Fire brigades and plant fire crews have to clear smoke from tunnels, warehouses and refineries, and cool what burns there, where nobody can safely stand. They need a remote-controlled tracked firefighting robot with a large mist fan, a water cannon, a foam cannon and a dozer blade for debris. It drags its own supply hoses in, works for hours in heat and falling water, and goes home on a truck. Foam arrives ready mixed from the supply engine.

The maker builds special vehicles. It has cutting, forming, welding, machining and paint shops, and regular suppliers of castings, forgings, mouldings, spinnings, hydraulics, engines and electronics.

| Need | Target or limit |
|---|---|
| Volume | 30 a year |
| Production cost | aim €60,000 |
| Width; length | at most 1,700; 3,300 mm |
| Height, fan level | at most 2,500 mm |
| Mass without fuel, oil, water and hoses | at most 3,000 kg |
| Ground clearance | at least 170 mm |
| Travel | 5 km/h; climbs 30° with the water off |
| Fan air | at least 50,000 m³/h |
| Mist | at least 400 L/min, thrown 30 m |
| Water jet | 60 L/s, reaction 2.7 kN |
| Foam jet | 40 L/s, reaction 1.8 kN |
| Elevation | −5° to +50° |
| Water supply | 10 bar working, 16 bar maximum; Storz DN65 and DN80 hoses |
| Blade | pushes 25 kN |
| Endurance | 2 h at full output, in air up to 40 °C |
| Electrics | 24 V, like the brigade's trucks |
| Transport | lashed down for 0.8 g braking |
| Safety | guards to ISO 13857, emergency stop to ISO 13850 |

# The design

**What the brief asks in forces**

- Jets: 2.7 + 1.8 = 4.5 kN, pushing back on the barrel.
- Climb, at about 3,000 kg with fuel, oil and water aboard: 3,000 kg × 9.81 × sin 30° = 14.7 kN.
- Blade: 25 kN at the edge.
- Lashing: 3,000 kg × 9.81 × 0.8 = 23.5 kN. Two lashings at 45° take 17 kN each.

**1. Diesel, with oil to every heavy axis**

The fan needs about 99 N·m at 2,600 rpm, which is 27 kW. With pump losses and travel, about 40 kW runs for hours, so I take a 56 kW diesel. Two hours at 56 kW from batteries is 112 kWh, or about 750 kg at 150 Wh/kg; the engine weighs 285 kg. The fuel tank holds about 45 L, some 40 of it above the outlet. At full power, some 16 L/h, that lasts 2.5 h.

The fan tilts, so a shaft or belt from the engine would have to pass the pivot. An electric motor on the 24 V supply would draw 1,100 A. A 32 cm³ piston motor inside the barrel gives 117 N·m at 250 bar and needs only hoses.

**2. The tracks aim sideways**

A slewing ring would add a bearing, a drive and rotary joints for two DN80 feeds. I leave them out to save cost, though neither way is priced yet. The tracks stand 1,120 mm apart and about 1,260 mm of each lies on the ground. Turning on the spot at a friction of 0.7 takes 0.7 × 29.4 kN × 1.26 / 4 = 6.5 kN·m, or 5.8 kN a track. That is 1.2 kN·m at the 200.5 mm pitch radius; each drive is rated at 2.5 kN·m and peaks at 4.7.

For speed, 433°/s gives 5.5 km/h. The two motors then take 117 L/min, and their pump section gives 130. The belly lies 190 mm up, between the tracks.

A recoil spring holds each idler forward with 26 kN. Rated pull in reverse loads the idler with at most 2 × 12.5 = 25 kN, so the track stays tight.

**3. A low barrel that still swings**

The pivot lies on the fan axis, 1,668 mm up. As the barrel tilts, the rim of its mouth sweeps down to 1,001 mm, below the deck's top at 1,008. I sink a well in the deck, its floor at 983, rather than raise the whole barrel.

Two 40/25 cylinders tilt it from −10° to +60°. The jets act 395 mm above the pivot and lift the nose with 4.5 × 0.395 = 1.8 kN·m. At the shortest lever, 155 mm, the cylinders hold 2 × 12.2 × 0.155 = 3.8 kN·m.

The legs are closed boxes with cheeks of laser-cut S355. Spherical bearings let the welded legs and trunnions stand slightly out of line. The worst case is a barrel caught under a lintel while both cylinders push 20 kN: each foot then sees about 9 kN·m.

**4. Air, then mist**

Twelve blades of 432 mm radius run about 8 mm inside the duct. The bore narrows to 370 mm radius at the outlet, where 60,000 m³/h leaves at 39 m/s for the throw. Blades in PA6-GF30 weigh half as much as aluminium ones. Each still pulls an estimated 3.8 kN, which is 12 MPa on its 324 mm² collar seat. The stem sees more: 19 MPa on some 200 mm² at its screw hole, before the notch. Fatigue and creep in heat must be worked out before release. At 360 blades a year, one moulding tool serves all twelve positions.

Forty-eight nozzles sit on a stainless ring main. At 16 bar its 52 mm flat wall sees 1.6 × 52² / (2 × 4²) = 135 MPa. A 3 mm wall would see 259, above the proof stress of 304.

**5. Water that reaches a moving barrel**

One DN80 hose would carry 60 L/s at 12 m/s. A DN80 and a DN65 together bring that to about 7, so each cannon has two inlets; a fifth feeds the mist. Each cannon's braided hose hangs between two swivels and bends through the full tilt without twisting. Drain taps empty the feeds against frost.

The body sprays branch off ahead of every water valve, and check valves join them to the cannons' feeds. They run whenever any inlet is charged, even after a stop.

**6. A blade held by one cylinder**

The arms pivot 400 mm up. Fully lowered, the edge is 6 mm off a level floor, so 25 kN asks 25 × 0.394 = 9.9 kN·m. An 80/40 cylinder at 200 bar pulls 75 kN on a 164 mm lever: 12.4 kN·m.

**7. Getting the heat out, keeping the water out**

A bulkhead makes the cooling fan draw only through the 600 × 480 radiator, 0.288 m². An open grille over the engine would let the collar's water in. Instead, 70 slots in each hull side give 0.212 m², sheltered under the fenders. Slots under the tail, in the valve lid and in the hatch bring the total to 0.31 m², more than the core. The valve lid's slots let water onto the valve bank, so its plugs need a spray test.

**8. Stopping**

Two stop buttons and the radio's stop contacts act on two relays in series. They cut the fuel and the valve supply; the spools centre and the travel brakes spring on. Hand levers and a key switch let the crew drive it without radio.

**How it is made at 30 a year**

- Frame, legs, blade: laser-cut plate and sawn tube, bent and welded. No press tools, which serves the cost aim.
- Duct and collar: rolled. Bell mouth: spun over one mandrel.
- Rollers, hubs, axles, bosses, pins: turned. Bearing seats in the legs and pin seats in the trunnions are bored after welding.
- Deck, collar and water pipes: stainless 304. Most of the rest is painted steel.
- Bought: engine, pumps, travel drives, cylinders, valves, tracks, swivels, nozzles, camera, radio.

**Order of assembly**

1. Weld, tap and paint the frame.
2. Fit drives, sprockets, idlers and rollers; lever on the tracks.
3. Fit the fuel tank, then the blade and its cylinder.
4. Fit radiator, engine with pumps, valves, oil tank, water feeds, batteries and control box.
5. Fit deck and legs.
6. Build the barrel on a bench, hoist it in, and pin pivots and cylinders.
7. Connect the cannon hoses; fit covers, camera and spray tubes.

**Service**

- Engine, valves and batteries each have a deck lid.
- Six clevis pins take a grease gun directly; the blade cylinder's two are greased from the front plate.
- A cannon hose comes off at a two-bolt clamp and a thread.

**Check against the brief**

| Target | Verdict |
|---|---|
| Width, length | met: 1,540 and 2,950 mm, over latch, lamp, hand levers and blade |
| Height | met: 2,220 mm with the barrel level |
| Mass | 2,700 kg estimated; to be tested on a scale |
| Clearance | met: 190 mm between the tracks and 173 outside them, where the lashing eyes reach 70 mm from the axes of their posts, whichever way a lashing turns them. The posts stand 243 mm up, against the track beams; 92 mm eyes on posts at 215 would hang to 123 |
| Speed | met by calculation: 5.5 km/h |
| 30° climb | torque met: 1.5 of 2.5 kN·m a side; grip and balance to be tested |
| Hose drag | not shown: full, the five hoses hold 20 kg of water a metre; what length the grip can drag is to be worked out, then tested |
| Air | 60,000 m³/h calculated; to be tested |
| Mist | 400 L/min needs 4.8 bar at the ring, leaving 5.2 for the line; flow and throw to be tested |
| Jets | the tilt cylinders hold the reaction; footing and flows to be tested |
| Elevation | met: −10° to +60° |
| Supply | couplings met; 16 bar proof to be tested |
| Blade push | **missed** at the friction of 0.7 taken for turning: 0.7 × 29.4 = 20.6 kN. 25 kN there would take 3,640 kg with all aboard, past the mass limit; before release the buyer must say whether 20 kN will do, or the lower figure if a push test on wet concrete gives one. The cylinder holds 25 kN; the drives need 2.5 kN·m a side, their full rating, and rolling drag comes on top, within the 4.7 peak; that and the grip of 0.85 it needs are to be tested |
| Endurance | met by calculation: 2.5 h; cooling at 40 °C to be tested |
| 24 V | met: two 12 V batteries in series; all rails together draw at most 25 A of the alternator's 55 |
| Lashing | four eyes for 17 kN each; to be tested |
| ISO 13857 | met at the fan inlet: 29 mm square meshes lie about 150 mm from the blades and 122 from the hub's cap, and the standard asks 120. Meshes of 35 mm would need 200; the finer ones leave 82% of the guard's field open instead of 85, at some cost in air. The cap has 2 mm to spare, to be measured on each barrel. **Not shown** at the outlet: it is open, 740 mm wide, with the blades 1.25 m inside, and needs a guard or a proof of reach |
| ISO 13850 | to be tested, once performance level c is worked out; one of the two buttons lies behind a latched hatch, so a third may be needed outside |
| Cost | not costed, to be priced before release; turning on the tracks, laser-cut plate and bought power units serve it |

With both jets and the fan at full output and the barrel low, I expect it to rock back when facing up more than about 15°. So the controller reads a slope sensor in its box: above a lower limit it keeps the cannon valves shut, and stops the tracks climbing while they are open. A tipping test must set that limit before release.

Trade-offs:

- A barrel stalled under a lintel puts an estimated 290 MPa in the deck rails, against 355.
- The raised blade passes only 8 to 10 mm from the nose, so that gap is checked when the cylinder's upper lugs are tacked.
- The fan has no brake and coasts down. This stays open: the run-down must be timed, and a brake valve added if anyone can reach the blades before they stop.

design.py (build123d, millimetres) builds the pieces and their assembly, and ends with product, the parts list, where each made piece names the folder of its shop programs. Its other words: bodies: what moves as one, the first standing still; joins: how the copies of a body hold; joints: a tree, each at 0 in the pose drawn; stops: copies that meet at the end of a range; loops: pins that close a linkage; couples: gears, screws, belts and cables; springs: their two ends; cables: drawn only; order: each copy with the way it comes from, and how far; show: about six seconds of the product at work; yearly: how many are made in a year; spec: the ratings, loads, sizes and flows of such a product; drives: what moves each axis; tools: tool points with their payload. Part 1 of 8:

FILE: design.py
"""Tracked firefighting mist cannon robot: diesel-hydraulic crawler with a tilting fan barrel, two cannons and a dozer blade.

x points to the robot's right, y forward, z up. Side plates are drawn in (y, z). The barrel's own frame has
x to the left, y up and z along the fan axis, from the tilt pivot forward.
"""
from functools import cache
from math import asin, atan2, cos, degrees, dist, hypot, pi, radians, sin, sqrt, tan

from build123d import *


# ---------------------------------------------------------------- sizes
CLEAR = {4: 4.5, 6: 6.6, 8: 9, 10: 11, 12: 13.5, 16: 17.5, 20: 22}  # clearance holes by thread
TAPPING, TAPPING_PILOT, TAPPING_CLEAR = 4.8, 3.7, 5.5
CLINCH_HOLE = 8.7  # for a self-clinching nut M6

# Tracks
TRACK_X, TRACK_WIDTH, TRACK_PITCH = 560, 300, 52.5
CARCASS, CORD_DEPTH, LUG_HEIGHT, HORN_HEIGHT, HORN_X = 25, 15, 22, 24, (16, 34)
SPROCKET, SPROCKET_TEETH, SPROCKET_T, TOOTH_HEIGHT = (-760, 325), 24, 25, 20
SPROCKET_R = round(SPROCKET_TEETH * TRACK_PITCH / (2 * pi) - CORD_DEPTH, 1)  # the root circle; the track's steel cords run on the pitch circle
IDLER, IDLER_R, IDLER_T, IDLER_HUB_D = (921, 342), 168.5, 25, 110
ROLLER_R = 65
TREAD_X, WAIST_R = HORN_X[1] + 3, ROLLER_R - HORN_HEIGHT - 2  # a roller straddles the horns
ROLLER_Z = CARCASS + LUG_HEIGHT + ROLLER_R
BOTTOM_ROLLERS = [(-540 + 315 * i, ROLLER_Z) for i in range(5)]
CARRIER_ROLLER = (135, SPROCKET[1] + SPROCKET_R - ROLLER_R)
ROLLERS = [*BOTTOM_ROLLERS, CARRIER_ROLLER]
CHEEK_T, CHEEK_GAP, CHEEK_TOP, CHEEK_BOTTOM = 10, 180, 410, 80
CHEEK_IN, CHEEK_OUT = TRACK_X - CHEEK_GAP / 2, TRACK_X + CHEEK_GAP / 2
BEAM_Y, BEAM_Z, BEAM_HEIGHT = (-535, 700), 188, 80
DRIVE_BOLTS, DRIVE_FIXED_R, DRIVE_HUB_R = 9, 96, 108
DRIVE_TUBE_D, DRIVE_TUBE_WALL = 245, 8
AXLE_D, WHEEL_BEARING_D, WHEEL_BEARING_W, AXLE_BOLT = 40, 90, 23, 16  # bearing 6308, 24 kN static
COLLAR_D, COLLAR_W, SEAL_W, WHEEL_GAP = 50, 14, 10, 3  # shaft seal DIN 3760 AS 50 x 90 x 10
WHEEL_SEAT_D = WHEEL_BEARING_D - 0.018  # M7: the outer ring turns under load
ARM_T, ARM_HEIGHT, YOKE_GAP, YOKE_Y, YOKE_T, RECOIL = 12, 80, 155, 670, 20, 30
SPRING_D, SPRING_WIRE, SPRING_FITTED, SPRING_FREE, SPRING_COILS = 140, 28, 340, 385, 7.5  # hot-coiled and preset; 26 kN fitted, against 24 kN at the rated pull in reverse; 43 kN at full recoil
ADJUSTER_LENGTH, NIPPLE_PLACE = 130, 85
ADJUSTER_Y = YOKE_Y - SPRING_FITTED - ADJUSTER_LENGTH
SKIRT_X, SKIRT_T = 692, 3
SKIRT_NOSE_R = 120  # the track passes this corner with the idler at full recoil
SKIRT_SCREWS, LASHING_EYES = [(-470, 365), (680, 365), (-480, 195), (780, 195)], [(-380, 243), (640, 243)]
LASHING_X, LASHING_T, LASHING_POST_D, LASHING_DROP = 717, 20, 50, 42  # a shackle passes between eye and skirt
ACCESS, ACCESS_SIZE = (295, 345), (160, 115)

# Hull and upper frame
HALF_WIDTH, SKIN = 750, 2
FRAME_X, FRAME_TOP = HALF_WIDTH - SKIN, 1005
HULL_X, HULL_T, PAN_T, BELLY_Z, TAIL_FLOOR_Z, HULL_BACK_Y = 394, 6, 6, 192, 490, -935
HULL_OUT = HULL_X + HULL_T
PAN_CHAMFER = 70
AIR_PITCH = 36
AIR_SLOTS_X, AIR_SLOT, AIR_SLOT_Z = [AIR_PITCH * i for i in range(-10, 11) if not -6 < i < -1], (130, 18), 375  # cooling air leaves the hull under the tail
SIDE_SLOT, SIDE_SLOTS_Z = (80, 20), (597, 468)  # most of it leaves through the hull's sides, over and under each track's upper run
SIDE_SLOT_FIELDS = [(-1188, 10, 1), (-429, 12, 2), (110, 18, 2)]  # (first y, columns, rows); the plate stays whole at posts, drive tube, shelf and tank brackets, and ahead of the bulkhead
SIDE_SLOTS = [(y + AIR_PITCH * i, z) for y, columns, rows in SIDE_SLOT_FIELDS for z in SIDE_SLOTS_Z[:rows] for i in range(columns)]
FLOOR_Z, FENDER_T, FENDER_LIP, GUSSET_Y = 654, 6, 40, (-920, 1080)
GUSSET_TOP = FLOOR_Z + FENDER_LIP
REAR_Y, FRONT_Y, END_PLATE_T, FRONT_WALL_Y = -1224, 1262, 6, 924
BEAM = 100
CROSS_BEAMS_Y = (-370, FRONT_WALL_Y - PAN_T - BEAM / 2)
CROSS_BEAM_Z = BELLY_Z + PAN_T + BEAM / 2
RAIL, RAIL_WIDTH, RAIL_WALL = 40, 60, 4  # the rails are 60 x 40, the posts 40 x 40
CROSS_RAILS_Y, POSTS_Y = (-855, 765), (-760, 50, 765)
RAILS_X, POSTS_X = (HULL_OUT + RAIL_WIDTH / 2, FRAME_X - RAIL_WIDTH / 2), (HULL_OUT + RAIL / 2, FRAME_X - RAIL / 2 - 2 * FENDER_T)
PAD_T = 15
SIDE_SCREWS = [(-705 + 225 * i, 675) for i in range(9)]
REAR_GUSSET_SCREWS, FRONT_GUSSET_SCREWS = [(-1195, 630), (-1195, 505), (-1095, 480), (-965, 632)], [(1200, 580), (1245, 625), (1245, 741)]
EDGING_Y, EDGING_DROP, EDGING_WIDTH = (-858, 780), 47, 50
EDGING_SCREWS = [(-810 + 304 * i, 983) for i in range(6)]

# Covers
DECK_T, DECK_Y = 3, (-855, 764)
DECK_Z = FRAME_TOP + DECK_T
DECK_SCREWS = [(x, y) for y in (CROSS_RAILS_Y[0] + 15, CROSS_RAILS_Y[1] - 15) for x in (-640, -210, 210, 640)]
DECK_SCREWS += [(s * RAILS_X[0], y) for s in (-1, 1) for y in (-250, 420)]
WELL_Y, WELL_SIZE, WELL_DEPTH = -345, (360, 380), 24  # lets the bell mouth pass
HOSE_HOLE, HOSE_HOLE_SIZE, HOSE_HOLE_R, RAM_HOLE, RAM_HOLE_D = (585, -778), (170, 90), 40, (365, 290), 60
ENGINE_LID_Y, ENGINE_LID_SIZE, VALVE_LID_Y, VALVE_LID_SIZE, LID_LAP = 312, (620, 826), -695, (770, 254), 24  # service lids
ENGINE_LID_SCREWS = [(s * (ENGINE_LID_SIZE[0] / 2 - 11), y) for s in (-1, 1) for y in (-380, 0, 380)]
VALVE_LID_SCREWS = [(x, s * (VALVE_LID_SIZE[1] / 2 - 11)) for x in (-300, 300) for s in (-1, 1)]
BATTERY_LID, BATTERY_LID_SIZE = (-569, 498), (262, 484)
BATTERY_LID_SCREWS = [(x, s * (BATTERY_LID_SIZE[1] / 2 - 12)) for x in (-90, 90) for s in (-1, 1)]
COVER_TOP = FRAME_TOP + SKIN
TAIL_R, TAIL_Y, TAIL_BOTTOM = 320, REAR_Y - END_PLATE_T - SKIN, 668
TAIL_AXIS = (TAIL_Y + TAIL_R, COVER_TOP - TAIL_R)
NOSE_R, NOSE_SLOPE, NOSE_Y, NOSE_BOTTOM = 620, 45, FRONT_Y + END_PLATE_T + SKIN, 752
NOSE_AXIS = (795, COVER_TOP - NOSE_R)
NOSE_KNEE_Y = NOSE_AXIS[0] + NOSE_R * tan(radians(NOSE_SLOPE / 2))
NOSE_CHIN_Z = COVER_TOP - (NOSE_Y - NOSE_KNEE_Y) * tan(radians(NOSE_SLOPE))
COVER_SCREWS_X = (-680, -200, 200, 680)
TAIL_TOP_SCREW_Y, TAIL_SCREW_Z, NOSE_TOP_SCREW_Y, NOSE_SCREW_Z = CROSS_RAILS_Y[0] - 16, 677, CROSS_RAILS_Y[1] + 15, 763
HOOD_ANGLE, HOOD_RISE, HOOD_SLOPE = 39, 54, 68
HOOD = [(-195, -108), (195, -108), (250, 0), (205, 108), (-205, 108), (-250, 0)]
HOOD_SCREWS = [(s * x, y) for s in (-1, 1) for x, y in ((170, -90), (222, 0), (178, 90))]
WINDOW_X, WINDOW_SIZE, WINDOW_ANGLE = 580, (136, 104), 78
LEVER_X, LEVER_PIVOT, LEVER_RISE, LEVER_LENGTH = 174, (-1180, 745), 27, 132
GRILLE_HALF, GRILLE_ANGLES, GRILLE_HEIGHT, GRILLE_RAIL_T, SLATS, SLAT_SIZE = 320, (2, 40), 24, 6, 9, (40, 3)
PEDESTAL, PEDESTAL_WIDTH, PEDESTAL_Z, PEDESTAL_T = (557, 1008), 190, 995, 3
NECK_D, NECK_HEIGHT, NECK_FLANGE_T = 114.3, 70, 6
PEDESTAL_SCREWS = [(x, y) for x in (-70, 70) for y in (-50, 50)]
FILTER_HOLE_D, PEDESTAL_WINDOW = 142, (80, (12.9, 28.5))  # with the intake off, the air filter is drawn up through pedestal and nose cover
HEADLAMP_X, HEADLAMP_ANGLE = 580, 39
HATCH_Y, HATCH_Z, HATCH_DEPTH = (-635, 65), (682, 950), 14
HATCH_X = HALF_WIDTH + 1 + HATCH_DEPTH
VENT, VENT_SIZE = (-205, 822), (440, 200)
HINGE_Y, HINGES_Z, HINGE_LEAF, HINGE_SCREWS = 80, (745, 893), 6, (30, 50)
LATCH, LATCH_SCREWS = (-578, 820), (-38, 38)
MARKER, MARKER_SCREWS = (858, 828), (-38, 38)
REMOTE_NIPPLES = [(-180, 735), (-130, 735)]
LOUVRE_W, LOUVRE_H, LOUVRE_PITCH = 18, 6, 36
BUMPER_X, BUMPER_Z, BUMPER_DEPTH, BUMPER_T = 367, (493, 647), 38, 4
SPRAY_D, SPRAY_X, DECK_STAND, STAND_REACH, STAND_T = 18, 716, 40, 20, 3
SPRAY_Z = DECK_Z + SKIN + DECK_STAND
COVER_STAND = SPRAY_Z - COVER_TOP
DECK_STANDS_Y, TAIL_STAND_ANGLES, NOSE_STAND_ANGLE, SPRAY_END_ANGLE = (-590, 10, 640), (10, 68), 12, 76
CROSS_STANDS_X, CROSS_TUBE_RUN = (-250, 250), 20

# Water
PIPE_D, PIPE_WALL, ELBOW_SHORT, ELBOW_LONG, TEE_RUN = 88.9, 4, 76, 114, 86  # DN80 butt-weld sizes
G3, G2_5, G2, G1_5, G1, PIPE_PITCH = 87.9, 75.2, 59.6, 47.8, 33.2, 2.309  # ISO 228 pipe threads, made up with anaerobic sealant
INLET_Z, INLET_X = 580, TEE_RUN + ELBOW_SHORT
RISER_X, RISER_Y, RISER_TOP, HOSE_X, HOSE_LEAN = 2 * INLET_X, -950, 1060, 661, 28
TEE_Y = RISER_Y - ELBOW_SHORT - TEE_RUN
NIPPLE_LENGTH, NIPPLE_THREAD, VALVE_LENGTH, HOSE_END_LENGTH = 50, 22, 160, 85
VALVE_Z = INLET_Z + ELBOW_SHORT + NIPPLE_LENGTH - NIPPLE_THREAD + VALVE_LENGTH / 2
RISER_FOOT = VALVE_Z + VALVE_LENGTH / 2 - NIPPLE_THREAD + NIPPLE_LENGTH
FLANGE_D, FLANGE_T, FLANGE_LENGTH, FLANGE_BOLT_R = 200, 20, 37, 80  # DN80 PN16, EN 1092-1
GASKET_FREE, GASKET_T = 2.5, 2
SWIVEL_D, SWIVEL_RACE_D, SWIVEL_PLAY = 96, 102, 0.08  # spigot and ball race of the hoses' swivel joints
HOSE_D, LOWER_SWIVEL_RATIO, UPPER_SWIVEL_RATIO = 105, 0.75, -1.2  # degrees that a hose turns its swivels for one of tilt
RISER_CLAMP_Z, RISER_CLAMP_SCREWS, RISER_BRACKET_T = 930, (-61, 61), 15
MIST_VALVE_FLATS, VALVE_FORK_T = 58, 10
G3_8, SMALL_PITCH = 16.7, 1.337
SOCKET_R, MIST_SOCKET, MIST_PORT_Z, LINK_ANGLE, SPRAY_ANGLE = 53, 55, 38, 65, 20  # the ports' angles are from the top
DRAIN_TAPS, TAP_HOLE, TAP_LENGTH = [(-RISER_X, TEE_Y), (RISER_X, TEE_Y), (0, REAR_Y + MIST_PORT_Z)], 44, 40
SMALL_STEM, CHECK_RISE = 30, 12
FERRULE_D, FERRULE_BEAD_D, FERRULE_LENGTH, FERRULE_LIP, FERRULE_TAPER = 106, 97, 21.5, 2.9, 20  # clamp connection DN80, DIN 32676 series B
CLAMP_R, CLAMP_BOLTS_X, CLAMP_LUG, CLAMP_GAP = 60, (-74, 74), 12, 4
HOSE_SOCKET = 26

# Barrel
PIVOT, TILT, TILT_RANGE = (-345, 1668), 15, (-10, 60)
DUCT_R, DUCT_T, DUCT_Z = (443, 390), 5, (-255, 664)
DUCT_TAPER = degrees(atan2(DUCT_R[0] - DUCT_R[1], DUCT_Z[1] - DUCT_Z[0]))
BELL_R, BELL_DEPTH, BELL_T = 550, 133, 2
MOUTH_Z = DUCT_Z[0] - BELL_DEPTH
GUARD_R, GUARD_T, MESH_PITCH, MESH_WIRE, GUARD_SCREW_R = 514, 3, 32, 3, 524  # ISO 13857 allows square meshes of 30 at 120 from what turns
COLLAR_R, COLLAR_BORE, COLLAR_END, COLLAR_T, RING_T, COLLAR_BOLTS, COLLAR_BOLT_R = 440, 370, 1088, 2, 8, 12, 423
COLLAR_START, COLLAR_FACE_T = DUCT_Z[1] + RING_T, 3
MIST_WIDTH, MIST_DEPTH, MIST_WALL = 60, 40, 4  # the ring main inside the collar
MIST_Z, MIST_NOZZLES, MIST_INLET_ANGLE = 1005, 48, 26.25
MIST_PLAY, NOZZLE_HOLE, RING_STAYS, STAY_SIZE, STAY_T = 4, 22, 8, (36, 30), 5  # ring and liner are each round only to some millimetres
MIST_R = COLLAR_BORE + COLLAR_T + MIST_PLAY + MIST_DEPTH / 2
PURGE_SCREWS = [(angle, z) for angle in (165, 345) for z in (710, 985)]  # they shut the holes by which the collar is purged while it is welded
BOX_X, BOX_TOP, BOX_SLOPE, BOX_T = 545, 120, 60, 4
TRUNNION_D, TRUNNION_END, TRUNNION_SEAT, TRUNNION_SPIGOT = 40, 553, 45, 30
PIVOT_BEARING_D, PIVOT_BALL_W, PIVOT_RING_W, PIVOT_SHIM = 62, 28, 22, 3  # spherical plain bearing GE 40, ISO 12240-1
LEG_SEAT_D = PIVOT_BEARING_D - 0.02  # M7
CANNON, SADDLES_Z, SADDLE_T = 395, (170, 355, 540), 8
FOAM_TUBE_END, JET_TUBE_END = 570, 815
SHELF_Z, SHELF_X, SHELF_T, GUSSETS_Z = (215, 410), 555, 10, (220, 292)
DUCT_RIB_DEPTH, DUCT_RIB_TOE, DUCT_RIB_ANGLES = 50, 10, (18, 28)  # degrees each way: at full depth, and to its toes beside the vanes
OIL_PORTS = [(1, 0, 160, 30), (-1, 0, 160, 30), (-1, 7, 190, 20)]  # (flank, degrees up it, place along the barrel, thread): return, pressure and case drain
WORK_LAMP = (520, 368)

# Fan
FAN_BLADES, FAN_Z, FAN_R, FAN_PITCH, FAN_TWIST, FAN_BLADE_T = 12, -205, 432, 38, 20, 4.5  # 60,000 m3/h for 99 N m at 2600 rpm
HUB_R, HUB_T, HUB_RIM, HUB_BORE, STEM_D, HUB_RIM_BOLT_R, HUB_BOLT_R = 135, 25, 22, 60, 26, 123, 45
HUB_NIP, SEAT_X, SEAT_SIZE, SEAT_R = 0.1, 114, (34, 18), 8  # a blade pulls 3.8 kN, which is 12 MPa on its collar's flat seat
SPINDLE_D, FAN_BEARING, KEY_W, KEY_H = 30, (35, 72, 17), 8, 7  # bearing 6207
SLEEVE_Z, SLEEVE_D, SLEEVE_BOLT_R, CAP_BOLT_R, CAP_T = (-126, 50), 104, 68, 43, 10
BEARING_PLATE_Z, BEARING_PLATE_T = -82, 12
MOTOR_Z, MOTOR_BOLT_R, MOTOR_PILOT, SHAFT_D = 165, 62.5, 100, 25  # ISO 3019-2 100B4 flange
COUPLING_Z, COUPLING_LENGTH = 70, 86
CORE_R, CORE_T, CORE_Z, VANES, VANE_Z, VANE_T = 135, 6, (-120, 380), 6, (-90, 190), 4
MOTOR_PORT_Z, CONE_LAP = 285, 30

# Legs, cylinders and dozer blade
PIN_D, FORK_GAP, LUG_T, LUG_REACH, LUG_BASE, EYE_W = 25, 31, 10, 55, 80, 30
PIN_HEAD_D, PIN_HEAD_T, PIN_FLAT, PIN_STOP, GREASE_HOLE = 34, 7, 14, (32, 10, 8), 4
LEG_X, LEG_WIDTH, LEG_T, LEG_STRIP_T, LEG_BOSS_D = 594, 62, 6, 4, 80
LEG_STRIP_INSET, LEG_WEB_T, LEG_WEB_TOP = 5, 4, 1600  # with both cylinders stalled against a lintel, 200 MPa in the legs and 290 in the deck rails
KEEPER_ANGLE, KEEPER_REACH, KEEPER_WIDTH, KEEPER_SCREWS = 234, (19, 64), 64, [(52, -20), (52, 20)]
FOOT_T, FOOT_Y, FOOT_SIZE = 20, -565, (150, 290)
FOOT_BOLTS = [(x, y) for x in (-52, 52) for y in (-120, 120)]
LEG_BACK = [(-626, DECK_Z + FOOT_T), (-574, 1400), (-384, 1703)]
LEG_FRONT = [(-497, DECK_Z + FOOT_T), (-470, 1360), (-303, 1637)]
RAM_X, RAM_FOOT_Y, RAM_BASE_T, RAM_BASE = 515, 170, 10, (110, 150)
RAM_BOLTS = [(x, y) for x in (-38, 38) for y in (-58, 58)]
RAM_FOOT = (RAM_FOOT_Y, DECK_Z + RAM_BASE_T + LUG_REACH)
RAM_EYE = (SHELF_Z[0] + LUG_BASE / 2, -SHELF_T - LUG_REACH)  # along and above the fan axis
DOZER_PIVOT, DOZER_RANGE = (FRONT_WALL_Y + LUG_REACH, 400), (-29, 18)  # fully raised, the cutting edge passes over the risers of a stair
DOZER_TOP, DOZER_KNEE, DOZER_HEEL, DOZER_R = (1392, 709), (1462, 485), (1603, 333), 600
DOZER_HALF, DOZER_T, DOZER_ARM_X, DOZER_ARM_T, DOZER_RIB_X, ARM_BUSH_D = 742, 6, 300, 20, 595, 33
EDGE_WIDTH, EDGE_T, EDGE_LAP, EDGE_BOLTS_X = 90, 10, 56, [170 * i for i in range(-4, 5)]
TUBE, TUBE_WALL = 100, 8
DOZER_TUBE, ANCHOR_TUBE, WING_BEAM = (1210, 280), (1075, 845), (1425, 385)
DOZER_EYE = (DOZER_TUBE[0], DOZER_TUBE[1] + TUBE / 2 + LUG_REACH)
DOZER_ANCHOR = (ANCHOR_TUBE[0], ANCHOR_TUBE[1] - TUBE / 2 - LUG_REACH)

# Power pack, tanks and controls
CRANK_Z, FLYWHEEL_Y, BEARER_Z, BEARER, BEARER_T, MOUNT_HEIGHT = 450, 90, 370, 80, 12, 40
MOUNTS = [(s * 350, y) for s in (-1, 1) for y in (170, 620)]
BEARER_Y, PUMP_Y = (110, 680), -30
RADIATOR_BOLTS_X, RADIATOR_STAYS, RADIATOR_SIZE, EAR_T = (-325, 325), [(-330, 900), (330, 900)], (600, 80, 480), 6
BUFFER_D, BUFFER_HEIGHT, BUFFER_STUD = 40, 20, 18
BULKHEAD_Y, BULKHEAD_T, FAN_RING_LENGTH = POSTS_Y[-1] + RAIL / 2, 3, 25
COOLING_FAN, COOLING_FAN_Y, COOLING_FAN_R, FAN_RING_R = (0, 700), 782, 205, 215  # 46 from the core and 10 from its ring; the mounts let the engine move 4
BULKHEAD_PORTS = {"hot water": (-255, 770), "cooled water": (-240, 530), "hot oil": (240, 530), "cooled oil": (255, 620), "air": (350, 789), "blade": (-350, 789), "looms": (-650, 920)}
VENT_PORT, VENT_HOLE_D = (-245, 930), 16
HEADER_TANK, HEADER_SIZE, HEADER_SCREWS_X = (-185, FRAME_TOP - RAIL / 2), (230, 116, 70), (-130, 130)  # its cap stands under the engine lid
SHELF_Y, SHELF_WIDTH, SHELF_TOP, VALVE_SHELF_T = -630, 220, 620, 4
VALVE_BANK_X, VALVE_BANK_BOLTS = -60, [(x, y) for x in (-200, 200) for y in (-70, 70)]
FILTER_X, FILTER_OUTLET, FILTER_BOLTS = 290, 20, [(0, -70), (0, 70)]
SILENCER, SILENCER_D, STRAPS_X, STRAP_BOLTS = (-1035, 395), 150, (-210, 210), [(30, -55), (30, 55)]
EXHAUST_X, TAILPIPE_X, TAILPIPE_LEAN, TAILPIPE_REACH = -130, 130, 20, 115  # it blows down and aft, 280 inboard of the track
TANK, TANK_SIZE, TANK_T, TANK_FOOT = (570, 405), (320, 600, 270), 3, 30
TANK_BOLTS = [(x, y) for x in (-110, 110) for y in (-317, 317)]
GRIP_HEIGHT = 20
GAUGE, GAUGE_BOLTS = (107, 204), (-45, 45)
OUTLETS_Y, OUTLET_Z, OUTLET_SPIGOT, BOSS_T = (90, -200), 30, 70, 12
SENDER, FLOAT_ARM, FUEL_DRAIN = (-60, 135), 170, (0, -200)  # the float swings 45 degrees each way, from 15 to 255 above the floor
DRAIN_PORT_LENGTH, DRAIN_PORT_X = 36, 0
OIL_TANK, OIL_TANK_SIZE, OIL_FOOT_X = (340, -241), (790, 478, 306), (-120, 385)  # holds 100 L, for a pump of 244 L/min at most
OIL_TANK_BOLTS = [(x, y) for x in (-90, 150, 330) for y in (-256, 256)]
OIL_FILLER, OIL_GAUGE, OIL_RETURN, CASE_DRAIN, OIL_DRAIN, DRAIN_SPIGOT = (-10, 40), (-240, 226), (-5, 106), (180, 146), (-200, -150), 30
SUCTION_X, SUCTION_PORTS, STEM_LENGTH = 300, (140, 250), 44  # the ports' places along the pump
BAFFLE_Y, BAFFLE_SIZE, BRACKET_WIDTH, BRACKET_DEPTH = 125, (560, 240), 50, 130
BATTERIES, BATTERY_SIZE, BATTERY_LEDGE = [(-575, 295), (-575, 590)], (260, 175, 205), (5, 19)  # base hold-down B14, EN 50342
PLUS_POLE, MINUS_POLE, POLE_HEIGHT = (-95, 55), (95, 55), 18
CONTROL_BOX, BOX_SIZE, CONTROL_T = (-575, -290), (250, 520, 150), 2
CONTROL_FEET = [(x, y) for x in (-145, 145) for y in (-200, 200)]
RIM_SIZE, RIM_WIDTH, RIM_T, FOAM_FREE, FOAM_T = (BOX_SIZE[0] - 4 * CONTROL_T, BOX_SIZE[1]), 20, 6, 6, 4
RIM_Z = BOX_SIZE[2] - CONTROL_T - FOAM_T - RIM_T
CONTROL_LID_SCREWS = [(s * (RIM_SIZE[0] - RIM_WIDTH) / 2, (RIM_SIZE[1] - RIM_WIDTH) * (i / 3 - 0.5)) for s in (-1, 1) for i in range(4)]
BOARD, BOARD_SIZE, BOARD_T, STANDOFF, STANDOFF_HOLE = (0, 130), (160, 110), 1.6, 10, 7.1
BOARD_HOLES = [(x, y) for x in (-74, 0, 74) for y in (-49, 49)]
TERMINALS = {"supply": (-62, -44), "stop": (-39, -46), "radio": (-25, -46), "controller": (9, -46), "inputs": (38, -46), "lamps": (17, 46), "second stop": (71, -24)}  # pin 1 of each
LAMP_PITCH = 14  # between the four lamp terminals
CONTROLLER, CONTROLLER_SCREWS = (35, -120), [(0, -95), (0, 95)]
RADIO, RADIO_SCREWS = (-80, -120), [(0, -65), (0, 65)]
SLOPE_SENSOR, SLOPE_SCREWS = (62, 30), [(-30, 0), (30, 0)]
GLANDS = {-1: [(x, 55) for x in (-90, -54, -18, 18, 54, 90)] + [(90, 100), (-90, 100)], 1: [(32 * i, z) for z in (55, 100) for i in range(-3, 4)]}  # rear and front; each grips one cable of 5 to 10
LID_SKIRT, LID_SPACER_D = 20, 10
SWITCH_X, SWITCH_Y, SWITCH_Z, SWITCH_T = FRAME_X - RAIL_WIDTH, (-355, 20), (856, 995), 3  # the panel behind the hatch
STOP_BUTTON, ISOLATOR, RELAY_BOX, SELECTOR, STOP_DEPTH, RELAY_DEPTH = (-110, 894), (-30, 894), (-220, 894), (-322, 894), 45, 25
ISOLATOR_SCREWS, ISOLATOR_STUDS, ISOLATOR_DEPTH, RELAY_SCREWS = [(-27, -27), (27, 27)], (-14, 14), 60, [(-64, 0), (64, 0)]
COUPLER_BLOCK, COUPLER_SCREWS = (WINDOW_X, -1150), [(-40, 35), (40, 35)]
COUPLERS_X, COUPLER_Z, COUPLER_TOP = (-28, 28), 82, 104
TAIL_STOP, STOP_BRACKET_SCREWS = (-48, 23.5), [(-28, 5), (28, 5)]  # on the right coupler block, in the tail cover's window
TAIL_SWITCHES_X, START_LEVER = (-32, 20), 97  # stop button and start switch
CLEANER, CLEANER_SCREWS = PEDESTAL, [(125, -40), (125, 40), (-125, 0)]
SIREN, SIREN_SCREWS = (-600, 1120), [(-45, -50), (45, -50)]
SENSORS_X, SENSOR_PLATE, SENSOR_RISE, SENSOR_LENGTH = (-45, 45), (124, 32, 6), 19, 28  # 900 above the floor; the raised blade stays 35 degrees under their axis
ANTENNA = (-355, 560)
CAMERA_HEIGHT, CAMERA_BALL = 257, 92


# ---------------------------------------------------------------- geometry
def polar(r, angle, centre=(0, 0)):
    return centre[0] + r * cos(radians(angle)), centre[1] + r * sin(radians(angle))


def ring_of(r, count, start=0):
    return [polar(r, start + 360 * i / count) for i in range(count)]


def heading(a, b):
    return degrees(atan2(b[1] - a[1], b[0] - a[0]))


def swung(point, centre, angle):
    return polar(dist(point, centre), heading(centre, point) + angle, centre)


def moved(points, by):
    return [(x + by[0], y + by[1]) for x, y in points]


def outline(*corners):
    """A face from corners (x, y), rounded corners (x, y, radius) and ("via", x, y) for an arc between its neighbours."""
    stops = []
    for before, corner, after in zip((corners[-1], *corners), corners, (*corners[1:], corners[0])):
        if corner[0] == "via" or len(corner) == 2 or not corner[2]:
            stops.append(corner if corner[0] == "via" else corner[:2])
            continue
        here, r = Vector(*corner[:2]), corner[2]
        back, on = ((Vector(*p[:2]) - here).normalized() for p in (before, after))
        half = radians(back.get_angle(on)) / 2
        start, end, crown = here + back * r / tan(half), here + on * r / tan(half), here + (back + on).normalized() * (r / sin(half) - r)
        stops += [(start.X, start.Y), ("via", crown.X, crown.Y), (end.X, end.Y)]
    edges = []
    for before, stop, after in zip((stops[-1], *stops), stops, (*stops[1:], stops[0])):
        if stop[0] == "via":
            edges.append(Edge.make_three_point_arc(before, stop[1:], after))
        elif after[0] != "via" and dist(stop, after) > 1e-6:
            edges.append(Edge.make_line(stop, after))
    face = Face(Wire(edges))
    return face if face.normal_at().Z > 0 else -face


def folded(path, t):
    """The section of a bent sheet: path is one skin, with (x, y, inside radius) at its bends; the metal lies to its left."""
    ways = [heading(a, b) for a, b in zip(path, path[1:])]
    near, far = [path[0]], [polar(t, ways[0] + 90, path[0])]
    for (x, y, r), way, onward in zip(path[1:-1], ways, ways[1:]):
        bend = (onward - way + 180) % 360 - 180
        near.append((x, y, r + t * (bend > 0)))
        far.append((*polar(t / cos(radians(bend / 2)), way + bend / 2 + 90, (x, y)), r + t * (bend < 0)))
    return outline(*near, path[-1], polar(t, ways[-1] + 90, path[-1]), *far[::-1])


def turned(*profile, plane=Plane.XY, mode=Mode.ADD):
    """Revolves corners (radius, z) or (radius, z, chamfer) about the plane's normal."""
    corners = []
    for before, corner, after in zip((profile[-1], *profile), profile, (*profile[1:], profile[0])):
        chamfered = len(corner) == 3 and corner[0] != "via"
        corners += [polar(corner[2], heading(corner, p), corner) for p in (before, after)] if chamfered else [corner]
    revolve(plane * (Plane.XZ * outline(*corners)), Axis(plane.origin, plane.z_dir), mode=mode)


def block(x, y, z, r=0, mode=Mode.ADD):
    """A box between the given spans, its upright edges rounded by r."""
    extrude(Plane.XY.offset(z[0]) * outline((x[0], y[0], r), (x[1], y[0], r), (x[1], y[1], r), (x[0], y[1], r)), z[1] - z[0], mode=mode)


def rod(a, b, d, mode=Mode.ADD):
    add(Solid.make_cylinder(d / 2, dist(a, b), Plane(a, z_dir=Vector(b) - Vector(a))), mode=mode)


def hexagon(across, z0, z1, mode=Mode.ADD):
    extrude(Plane.XY.offset(z0) * outline(*ring_of(across / sqrt(3), 6)), z1 - z0, mode=mode)


def holes(points, d):
    """Round holes in the sketch at hand."""
    with Locations(*points):
        Circle(d / 2, mode=Mode.SUBTRACT)


def window(centre, size, r):
    with Locations(centre):
        RectangleRounded(*size, r, mode=Mode.SUBTRACT)


def drill(points, d, depth, plane=Plane.XY):
    """Holes from points on a plane into the piece at hand, against the plane's normal."""
    add([Solid.make_cylinder(d / 2, depth + 1, Plane(plane.from_local_coords((x, y, 1)), z_dir=-plane.z_dir)) for x, y in points], mode=Mode.SUBTRACT)


def blind(points, thread, depth, plane=Plane.XY):
    """Blind tapped holes: the thread's depth at its major diameter, then the tap drill's run-on."""
    pitch = PITCH[thread]
    drill(points, thread, depth, plane)
    drill(points, round(thread - pitch, 1), depth + 3 * pitch, plane)


def box_section(w, h, wall):
    RectangleRounded(w, h, 2 * wall)
    RectangleRounded(w - 2 * wall, h - 2 * wall, wall, mode=Mode.SUBTRACT)


def flaps(corners, slope, t, gap):
    """Folds a flap down by slope from each side of a top face that lies under z = 0. Each runs on until gap(point) is used up."""
    fold = radians(slope)
    sides = list(zip(corners, corners[1:] + corners[:1]))
    ways = [heading(a, b) for a, b in sides]
    for i, (a, b) in enumerate(sides):
        length, along = dist(a, b), Vector(*polar(1, ways[i]))
        hinge = Axis((*a, -2 * t), along)
        edge = Plane((*a, 0), x_dir=along, z_dir=along.cross(Vector(0, 0, 1)))
        revolve(edge * outline((1, -t), (length - 1, -t), (length - 1, 0), (1, 0)), hinge, slope)
        out = edge.z_dir
        normal = out * sin(fold) + Vector(0, 0, cos(fold))
        flap = Plane(hinge.position + normal * t, x_dir=along, z_dir=normal)
        splay = [tan(radians((ways[k % len(ways)] - ways[k - 1]) % 360 / 2)) * cos(fold) for k in (i, i + 1)]

        def end(share):
            """Where the flap ends, on the line that lies this share of the way across it."""
            low, high = 0, 300
            for _ in range(24):
                v = (low + high) / 2
                u = (1 - share) * (1 - v * splay[0]) + share * (length - 1 + v * splay[1])
                low, high = (v, high) if min(gap(flap.from_local_coords((u, -v, z))) for z in (0, t)) > 0 else (low, v)
            return u, -v

        marks = [end(k / 8) for k in range(9)]
        straight = abs(marks[4][1] - (marks[0][1] + marks[8][1]) / 2) < 0.05
        rim = [marks[0], marks[8]] if straight else [("via", *p) if k % 2 else p for k, p in enumerate(marks)]
        extrude(flap * outline((1, 0), *rim, (length - 1, 0)), t)


PITCH = {4: 0.7, 6: 1, 8: 1.25, 10: 1.5, 12: 1.75, 16: 2, 20: 2.5}
SIDES = (-1, 1)
UP, DOWN, AHEAD, BACK, LEFT, RIGHT = (0, 0, 1), (0, 0, -1), (0, 1, 0), (0, -1, 0), (-1, 0, 0), (1, 0, 0)


def facing(origin, z_dir, x_dir=None):
    return Plane(origin, x_dir=x_dir or (AHEAD if abs(z_dir[0]) > 0.5 else RIGHT), z_dir=z_dir)


def at(origin, z_dir=UP, x_dir=None):
    return facing(origin, z_dir, x_dir).location


def on_tail(x, angle, rise=0):
    """A plane on the tail cover, angle back from its top; y runs up the cover."""
    return facing((x, *polar(TAIL_R + rise, 90 + angle, TAIL_AXIS)), (0, *polar(1, 90 + angle)))


def on_nose(x, angle, rise=0):
    """A plane on the nose cover, angle forward from its top; y runs down the cover."""
    return facing((x, *polar(NOSE_R + rise, 90 - angle, NOSE_AXIS)), (0, *polar(1, 90 - angle)))


def duct_r(z, depth=DUCT_T):
    """The duct's radius at a place along the barrel, so deep in its wall."""
    return DUCT_R[0] - (z - DUCT_Z[0]) * tan(radians(DUCT_TAPER)) + depth / cos(radians(DUCT_TAPER))


def on_duct(flank, rise, z):
    """A plane on the duct's left (1) or right (-1) flank, so many degrees up it; y is up."""
    out, along = polar(1, DUCT_TAPER)
    return Plane(Rot(Z=flank * rise) * at((flank * duct_r(z), 0, z), (flank * out, 0, along), (along, 0, -flank * out)))


def on_barrel(angle, r, z):
    """A plane that faces out from the fan axis, in the barrel's frame."""
    return Plane((*polar(r, angle), z), x_dir=UP, z_dir=(*polar(1, angle), 0))


BARREL = Plane((0, *PIVOT), x_dir=LEFT, z_dir=(0, *polar(1, TILT)))
HOOD_PLANE = on_tail(0, HOOD_ANGLE, HOOD_RISE)
CROSS_TUBE = on_nose(0, NOSE_SLOPE, COVER_STAND).from_local_coords((0, CROSS_TUBE_RUN, 0))
RAM_TOP = swung((PIVOT[0] + RAM_EYE[0], PIVOT[1] + RAM_EYE[1]), PIVOT, TILT)
TILT_TRAVEL = [angle - TILT for angle in TILT_RANGE]
RAM_LENGTH, DOZER_RAM_LENGTH = dist(RAM_FOOT, RAM_TOP), dist(DOZER_ANCHOR, DOZER_EYE)
RAM_STROKE = [dist(RAM_FOOT, swung(RAM_TOP, PIVOT, angle)) - RAM_LENGTH for angle in TILT_TRAVEL]
DOZER_STROKE = [dist(DOZER_ANCHOR, swung(DOZER_EYE, DOZER_PIVOT, angle)) - DOZER_RAM_LENGTH for angle in DOZER_RANGE[::-1]]
DOZER_FOOT = facing((0, *DOZER_HEEL), (0, *polar(1, heading(DOZER_KNEE, DOZER_HEEL) + 90)))  # the blade's flat lower face; y runs down it
DRAIN_PORT = facing((DRAIN_PORT_X, HULL_BACK_Y + PAN_CHAMFER / 2, BELLY_Z + PAN_CHAMFER / 2), (0, *polar(1, 225)))


# ---------------------------------------------------------------- undercarriage
def track_run():
    """The track's inner face as arcs (centre, radius, first angle, sweep), anticlockwise from the top of the sprocket, with the straight after each."""
    wheels = [(SPROCKET, SPROCKET_R), (BOTTOM_ROLLERS[0], ROLLER_R), (BOTTOM_ROLLERS[-1], ROLLER_R), (IDLER, IDLER_R)]
    tangents = []
    for (a, ra), (b, rb) in zip(wheels, wheels[1:] + wheels[:1]):
        straight = sqrt(dist(a, b) ** 2 - (ra - rb) ** 2)
        tangents.append((heading(a, b) - degrees(atan2(straight, ra - rb)), straight))
    return [(*wheel, tangents[i - 1][0], (tangents[i][0] - tangents[i - 1][0]) % 360, tangents[i][1]) for i, wheel in enumerate(wheels)]


def track_point(run, rise):
    """The point so far along the track's cords, and so far outside its inner face."""
    run %= TRACK_LENGTH
    for centre, r, first, sweep, straight in track_run():
        if run <= (r + CORD_DEPTH) * radians(sweep):
            return polar(r + rise, first + degrees(run / (r + CORD_DEPTH)), centre)
        run -= (r + CORD_DEPTH) * radians(sweep)
        if run <= straight + 1e-6:
            return polar(run, first + sweep + 90, polar(r + rise, first + sweep, centre))
        run -= straight


def track_face(rise):
    return outline(*[p for c, r, first, sweep, _ in track_run() for p in (polar(r + rise, first, c), ("via", *polar(r + rise, first + sweep / 2, c)), polar(r + rise, first + sweep, c))])


def track_blocks(shift, root, tip, root_rise, tip_rise):
    """One tapered block at each pitch of the track."""
    links = round(TRACK_LENGTH / TRACK_PITCH)
    runs = [(i + shift) * TRACK_LENGTH / links for i in range(links)]
    return [outline(track_point(s - root / 2, root_rise), track_point(s - tip / 2, tip_rise), track_point(s + tip / 2, tip_rise), track_point(s + root / 2, root_rise)) for s in runs]


TRACK_LENGTH = sum((r + CORD_DEPTH) * radians(sweep) + straight for _, r, _, sweep, straight in track_run())


def make_track():
    with BuildPart() as part:
        extrude(track_face(CARCASS) - track_face(0), TRACK_WIDTH / 2, both=True)
        extrude(track_blocks(0, 34, 30, -4, CARCASS + 2), SPROCKET_T / 2 + 3, both=True, mode=Mode.SUBTRACT)  # windows for the sprocket
        for side, shift in ((-1, 0.25), (1, 0.75)):
            extrude([Pos(Z=side * 24) * lug for lug in track_blocks(shift, 36, 22, CARCASS - 5, CARCASS + LUG_HEIGHT)], side * (TRACK_WIDTH / 2 - 24))
            extrude([Pos(Z=side * HORN_X[0]) * horn for horn in track_blocks(0.5, 28, 14, 4, -HORN_HEIGHT)], side * (HORN_X[1] - HORN_X[0]))
    return part.part


def make_sprocket():
    half = 180 / SPROCKET_TEETH
    tooth = [(SPROCKET_R, -0.5 * half), (SPROCKET_R + TOOTH_HEIGHT, -0.17 * half), (SPROCKET_R + TOOTH_HEIGHT, 0.17 * half), (SPROCKET_R, 0.5 * half)]
    with BuildPart() as part:
        with BuildSketch():
            add(outline(*[(*polar(r, 90 + 2 * half * i + angle), 3) for i in range(SPROCKET_TEETH) for r, angle in tooth]))
            holes([(0, 0)], 190.5)
            holes(ring_of(DRIVE_HUB_R, DRIVE_BOLTS, 90), CLEAR[12])
        extrude(amount=SPROCKET_T / 2, both=True)
    return part.part


def make_travel_motor():
    """The fixed half of the travel drive."""
    with BuildPart() as part:
        turned((0, -112), (72, -112, 6), (72, -55), (80, -55), (80, -12), (82.4, -12), (82.4, 0), (108, 0), (108, 22), (86, 22), (86, 46), (50, 46), (50, 150), (0, 150))
        drill(ring_of(DRIVE_FIXED_R, DRIVE_BOLTS, 90), 12, 22, Plane.XY.offset(22))
        for x in (-28, 28):
            rod((x, 0, -112), (x, 0, -128), 30)  # oil ports
    return part.part


def make_travel_hub():
    seat = CHEEK_GAP / 2 - SPROCKET_T / 2
    with BuildPart() as part:
        turned((50.1, 46.1), (88, 46.1), (88, seat - 22), (120, seat - 22), (120, seat), (95, seat), (95, 205, 4), (70, 205), (70, 214, 3), (42, 214), (42, 218, 2), (0, 218), (0, 150.1), (50.1, 150.1))
        drill(ring_of(DRIVE_HUB_R, DRIVE_BOLTS, 90), 12, 22, Plane.XY.offset(seat))
        for x, y in ring_of(82, 10):
            rod((x, y, 205), (x, y, 210), 11)  # cover screws
    return part.part


def cheek_front():
    """Corners shared by both cheeks of a track frame, from the front roller over the idler's slot to the carrier roller's ear."""
    (y, z), ear = IDLER, CARRIER_ROLLER
    return [(770, CHEEK_BOTTOM, 20), (y + 70, 262, 20), (y + 70, z - 19), (y - RECOIL - 20, z - 19, 8), (y - RECOIL - 20, z + 19, 8), (y + 70, z + 19), (y + 70, CHEEK_TOP, 15),
            (ear[0] + 70, CHEEK_TOP, 10), (ear[0] + 25, ear[1] + 28, 10), (ear[0] - 25, ear[1] + 28, 10), (ear[0] - 70, CHEEK_TOP, 10)]


def make_inner_cheek():
    y, z = SPROCKET
    with BuildPart() as part:
        with BuildSketch():
            add(outline(*cheek_front(), (y + 170, CHEEK_TOP, 40), (y, z + 125), ("via", y - 125, z), polar(125, 235, SPROCKET), (-590, CHEEK_BOTTOM, 30)))
            holes([SPROCKET], 165.5)
            holes(moved(ring_of(DRIVE_FIXED_R, DRIVE_BOLTS, 90), SPROCKET), CLEAR[12])
            holes(ROLLERS, CLEAR[AXLE_BOLT])
        extrude(amount=CHEEK_T)
    return part.part


def make_outer_cheek():
    with BuildPart() as part:
        with BuildSketch():
            add(outline(*cheek_front(), polar(215, 23.3, SPROCKET), ("via", *polar(215, 0, SPROCKET)), polar(215, -40, SPROCKET), (-590, CHEEK_BOTTOM)))
            holes(ROLLERS, CLEAR[AXLE_BOLT])
            window((ADJUSTER_Y + NIPPLE_PLACE, IDLER[1]), (60, 56), 12)  # grease nipple
        extrude(amount=CHEEK_T)
    return part.part


def make_drive_tube():
    """Boxes the travel drive's seat to the hull, so that the track's pull doesn't bend the cheek."""
    with BuildPart() as part:
        with BuildSketch():
            Circle(DRIVE_TUBE_D / 2)
            holes([(0, 0)], DRIVE_TUBE_D - 2 * DRIVE_TUBE_WALL)
        extrude(amount=CHEEK_IN - CHEEK_T - HULL_OUT)
    return part.part


def make_track_beam():
    with BuildPart() as part:
        with BuildSketch():
            box_section(CHEEK_GAP, BEAM_HEIGHT, 5)
        extrude(amount=BEAM_Y[1] - BEAM_Y[0])
    return part.part


def make_adjuster_seat():
    with BuildPart() as part:
        with BuildSketch():
            add(outline((-CHEEK_GAP / 2, BEAM_Z + BEAM_HEIGHT - IDLER[1]), (CHEEK_GAP / 2, BEAM_Z + BEAM_HEIGHT - IDLER[1]), (CHEEK_GAP / 2, 44), (-CHEEK_GAP / 2, 44)))
            holes([(0, 0)], CLEAR[12])
        extrude(amount=YOKE_T)
    return part.part


def make_guide_bar():
    with BuildPart() as part:
        with BuildSketch():
            Rectangle(12, 20)
        extrude(amount=260)
    return part.part


def wheel_bore(half):
    """The two seats for bearing and seal of a wheel whose axle is 2 x half long."""
    end, shoulder, r, clear = half - WHEEL_GAP, half - COLLAR_W - WHEEL_BEARING_W, WHEEL_SEAT_D / 2, COLLAR_D / 2 + 3
    seat = [(r, end, 1), (r, shoulder), (r - 5, shoulder), (r - 5, shoulder - 2), (clear, shoulder - 2)]
    return seat + [(p[0], -p[1], *p[2:]) for p in seat[::-1]], end


def make_track_roller():
    """Its two treads run on the unbroken paths beside the track's horns."""
    bore, end = wheel_bore(CHEEK_GAP / 2)
    with BuildPart() as part:
        turned(*bore, (ROLLER_R, -end, 3), (ROLLER_R, -TREAD_X, 2), (WAIST_R, -TREAD_X), (WAIST_R, TREAD_X), (ROLLER_R, TREAD_X, 2), (ROLLER_R, end, 3))
    return part.part


def make_idler_hub():
    bore, end = wheel_bore(YOKE_GAP / 2)
    with BuildPart() as part:
        turned(*bore, (IDLER_HUB_D / 2, -end, 2), (IDLER_HUB_D / 2, end, 2))
    return part.part


def make_idler_disc():
    with BuildPart() as part:
        with BuildSketch():
            Circle(IDLER_R)
            holes([(0, 0)], IDLER_HUB_D + 0.4)
            holes(ring_of(112, 6), 60)
        extrude(amount=IDLER_T / 2, both=True)
    return part.part

def axle(half):
    """It ends short of the cheeks, so its bolts clamp the collars and inner rings against its shoulders."""
    shoulder, end = half - COLLAR_W - WHEEL_BEARING_W, half - 0.5
    with BuildPart() as part:
        turned((0, -end), (AXLE_D / 2, -end, 1), (AXLE_D / 2, -shoulder), (COLLAR_D / 2, -shoulder), (COLLAR_D / 2, shoulder), (AXLE_D / 2, shoulder), (AXLE_D / 2, end, 1), (0, end))
        for side in SIDES:
            blind([(0, 0)], AXLE_BOLT, 32, facing((0, 0, side * end), (0, 0, side)))
    return part.part


def make_roller_axle():
    return axle(CHEEK_GAP / 2)


def make_idler_axle():
    return axle(YOKE_GAP / 2)


def make_axle_collar():
    """Stainless, because the seal's lips run on it."""
    with BuildPart() as part:
        turned((AXLE_D / 2 + 0.03, 0, 0.5), (COLLAR_D / 2, 0, 0.5), (COLLAR_D / 2, COLLAR_W, 1), (AXLE_D / 2 + 0.03, COLLAR_W))
    return part.part


def make_yoke_arm():
    with BuildPart() as part:
        with BuildSketch():
            add(outline((YOKE_Y - IDLER[0] + YOKE_T, -ARM_HEIGHT / 2), (50, -ARM_HEIGHT / 2, 12), (50, ARM_HEIGHT / 2, 12), (YOKE_Y - IDLER[0] + YOKE_T, ARM_HEIGHT / 2)))
            holes([(0, 0)], CLEAR[AXLE_BOLT])
        extrude(amount=ARM_T)
    return part.part


def make_yoke_plate():
    with BuildPart() as part:
        with BuildSketch():
            Rectangle(YOKE_GAP + 2 * ARM_T, ARM_HEIGHT)
            Circle(SPRING_D / 2)
            holes([(0, 0)], CLEAR[20])
        extrude(amount=YOKE_T)
    return part.part


def make_recoil_spring():
    """The coil is drawn as its envelope"""
    with BuildPart() as part:
        with BuildSketch():
            Circle(SPRING_D / 2)
            holes([(0, 0)], SPRING_D - 2 * SPRING_WIRE)
        extrude(amount=SPRING_FITTED)
    return part.part


def make_track_adjuster():
    """Grease cylinder with the spring's seat, its guide tube and its tie rod."""
    stop, tip = ADJUSTER_LENGTH + SPRING_FITTED - RECOIL, ADJUSTER_LENGTH + SPRING_FITTED + 48
    seat, guide = SPRING_D / 2, SPRING_D / 2 - SPRING_WIRE - 2
    with BuildPart() as part:
        turned((0, 0), (35, 0, 2), (35, ADJUSTER_LENGTH - 15), (seat, ADJUSTER_LENGTH - 15), (seat, ADJUSTER_LENGTH), (guide, ADJUSTER_LENGTH), (guide, stop, 2), (10, stop), (10, tip, 1), (0, tip))
        drill([(0, 0)], 12, 24, facing((0, 0, 0), DOWN))
        rod((-48, 0, NIPPLE_PLACE), (48, 0, NIPPLE_PLACE), 14)  # grease nipple and relief plug
    return part.part


def make_skirt_post():
    with BuildPart() as part:
        turned((5, 0), (12.5, 0, 0.5), (12.5, SKIRT_X - CHEEK_OUT - CHEEK_T, 0.5), (5, SKIRT_X - CHEEK_OUT - CHEEK_T))
    return part.part


ACCESS_SCREWS = [(x * (ACCESS_SIZE[0] / 2 - 10), y * (ACCESS_SIZE[1] / 2 - 10)) for x in SIDES for y in SIDES]


def make_track_skirt():
    ear = CARRIER_ROLLER[0]
    with BuildPart() as part:
        with BuildSketch():
            add(outline((-780, 185, 6), (-580, 98, 15), (-520, 98, 10), (-505, 142, 10), (690, 142, 10), (705, 98, 10), (765, 98, 15), (1045, 255, SKIRT_NOSE_R), (1045, 380, 50), (975, 438, 40),
                        (ear + 55, 438, 8), (ear, 400, 12), (ear - 55, 438, 8), (-660, 438), polar(128, 42, SPROCKET), ("via", *polar(128, -20, SPROCKET)), polar(128, -85, SPROCKET)))
            holes(SKIRT_SCREWS, CLEAR[10])
            holes(LASHING_EYES, LASHING_POST_D + 4)
            holes(moved(ACCESS_SCREWS, ACCESS), CLINCH_HOLE)
            window(ACCESS, (120, 75), 10)
        extrude(amount=SKIRT_T)
    return part.part


def make_access_plate():
    with BuildPart() as part:
        with BuildSketch():
            RectangleRounded(*ACCESS_SIZE, 10)
            holes(ACCESS_SCREWS, CLEAR[6])
            with GridLocations(42, 20, 3, 4):
                SlotOverall(32, 6, mode=Mode.SUBTRACT)
        extrude(amount=SKIN)
    return part.part


def make_lashing_post():
    """Takes the eye's load past the skirt into the track frame."""
    length = LASHING_X - CHEEK_OUT - CHEEK_T
    with BuildPart() as part:
        turned((8, 0), (LASHING_POST_D / 2, 0, 1), (LASHING_POST_D / 2, length, 1), (8, length))
    return part.part


def make_lashing_eye():
    with BuildPart() as part:
        with BuildSketch():
            with Locations((0, -LASHING_DROP / 2)):
                SlotCenterToCenter(LASHING_DROP, 56, rotation=90)
            holes([(0, -LASHING_DROP)], 26)  # for the shackle's pin
            holes([(0, 0)], CLEAR[16])
        extrude(amount=LASHING_T)
    return part.part


# ---------------------------------------------------------------- hull and upper frame
def make_cross_beam():
    with BuildPart() as part:
        with BuildSketch():
            box_section(BEAM, BEAM, 6)
        extrude(amount=CHEEK_IN - CHEEK_T, both=True)
    return part.part


def make_push_beam():
    with BuildPart() as part:
        with BuildSketch():
            box_section(BEAM, BEAM, 6)
        extrude(amount=HULL_X, both=True)
        drill([(x, 0) for x in RADIATOR_BOLTS_X], 10, 6, facing((0, BEAM / 2, 0), AHEAD, UP))
    return part.part


def make_anchor_tube():
    with BuildPart() as part:
        with BuildSketch():
            box_section(TUBE, TUBE, TUBE_WALL)
        extrude(amount=HULL_X, both=True)
    return part.part


def make_hull_side():
    low, (y, z) = BELLY_Z - 2, ANCHOR_TUBE
    back, front = (OIL_TANK[1] + end * (OIL_TANK_SIZE[1] / 2 + TANK_FOOT + 2) for end in SIDES)
    with BuildPart() as part:
        with BuildSketch():
            add(outline((REAR_Y, TAIL_FLOOR_Z - 8), (HULL_BACK_Y - 8, TAIL_FLOOR_Z - 8, 10), (HULL_BACK_Y - 8, 258, 10), (HULL_BACK_Y + 65, low, 10), (FRONT_WALL_Y + 15, low, 15), (1130, 480, 60), (FRONT_Y, 600),
                        (FRONT_Y, 760), (y + TUBE / 2 + 8, z + TUBE / 2 + 8, 24), (y - TUBE / 2 - 12, z + TUBE / 2 + 8, 15), (y - 130, FLOOR_Z + 10, 20),
                        (front, FLOOR_Z + 10), (front, FLOOR_Z), (back, FLOOR_Z), (back, FLOOR_Z + 10), (REAR_Y, FLOOR_Z + 10)))
            holes([SPROCKET], 226)
            with Locations(*SIDE_SLOTS):
                SlotOverall(*SIDE_SLOT, rotation=90, mode=Mode.SUBTRACT)
            for beam in CROSS_BEAMS_Y:
                add(outline((beam - BEAM / 2 - 0.3, low - 1), (beam + BEAM / 2 + 0.3, low - 1), (beam + BEAM / 2 + 0.3, CROSS_BEAM_Z + BEAM / 2, 10), (beam - BEAM / 2 - 0.3, CROSS_BEAM_Z + BEAM / 2, 10)), mode=Mode.SUBTRACT)
        extrude(amount=HULL_T)
    return part.part


def make_belly_pan():
    with BuildPart() as part:
        extrude(Plane.YZ * folded([(REAR_Y, TAIL_FLOOR_Z), (HULL_BACK_Y, TAIL_FLOOR_Z, 8), (HULL_BACK_Y, BELLY_Z + PAN_CHAMFER, 8), (HULL_BACK_Y + PAN_CHAMFER, BELLY_Z, 8), (FRONT_WALL_Y, BELLY_Z, 8), (FRONT_WALL_Y, 520)], PAN_T), HULL_X, both=True)
        drill([p for x in STRAPS_X for p in moved(STRAP_BOLTS, (x, SILENCER[0]))], CLEAR[8], PAN_T, Plane.XY.offset(TAIL_FLOOR_Z + PAN_T))
        drill([(EXHAUST_X, SILENCER[1])], 70, PAN_T, Plane.XZ.offset(-HULL_BACK_Y))
        drill([(0, -780), (0, 400)], 30, PAN_T, Plane.XY.offset(BELLY_Z + PAN_T))  # drains
        drill([(0, 0)], DRAIN_SPIGOT + 0.5, PAN_T, DRAIN_PORT)
        drill(DRAIN_TAPS, TAP_HOLE, PAN_T, Plane.XY.offset(TAIL_FLOOR_Z + PAN_T))
        with BuildSketch(Plane.XZ.offset(-HULL_BACK_Y)):
            with Locations(*[(x, AIR_SLOT_Z) for x in AIR_SLOTS_X]):
                SlotOverall(*AIR_SLOT, rotation=90)
        extrude(amount=-PAN_T, mode=Mode.SUBTRACT)
    return part.part
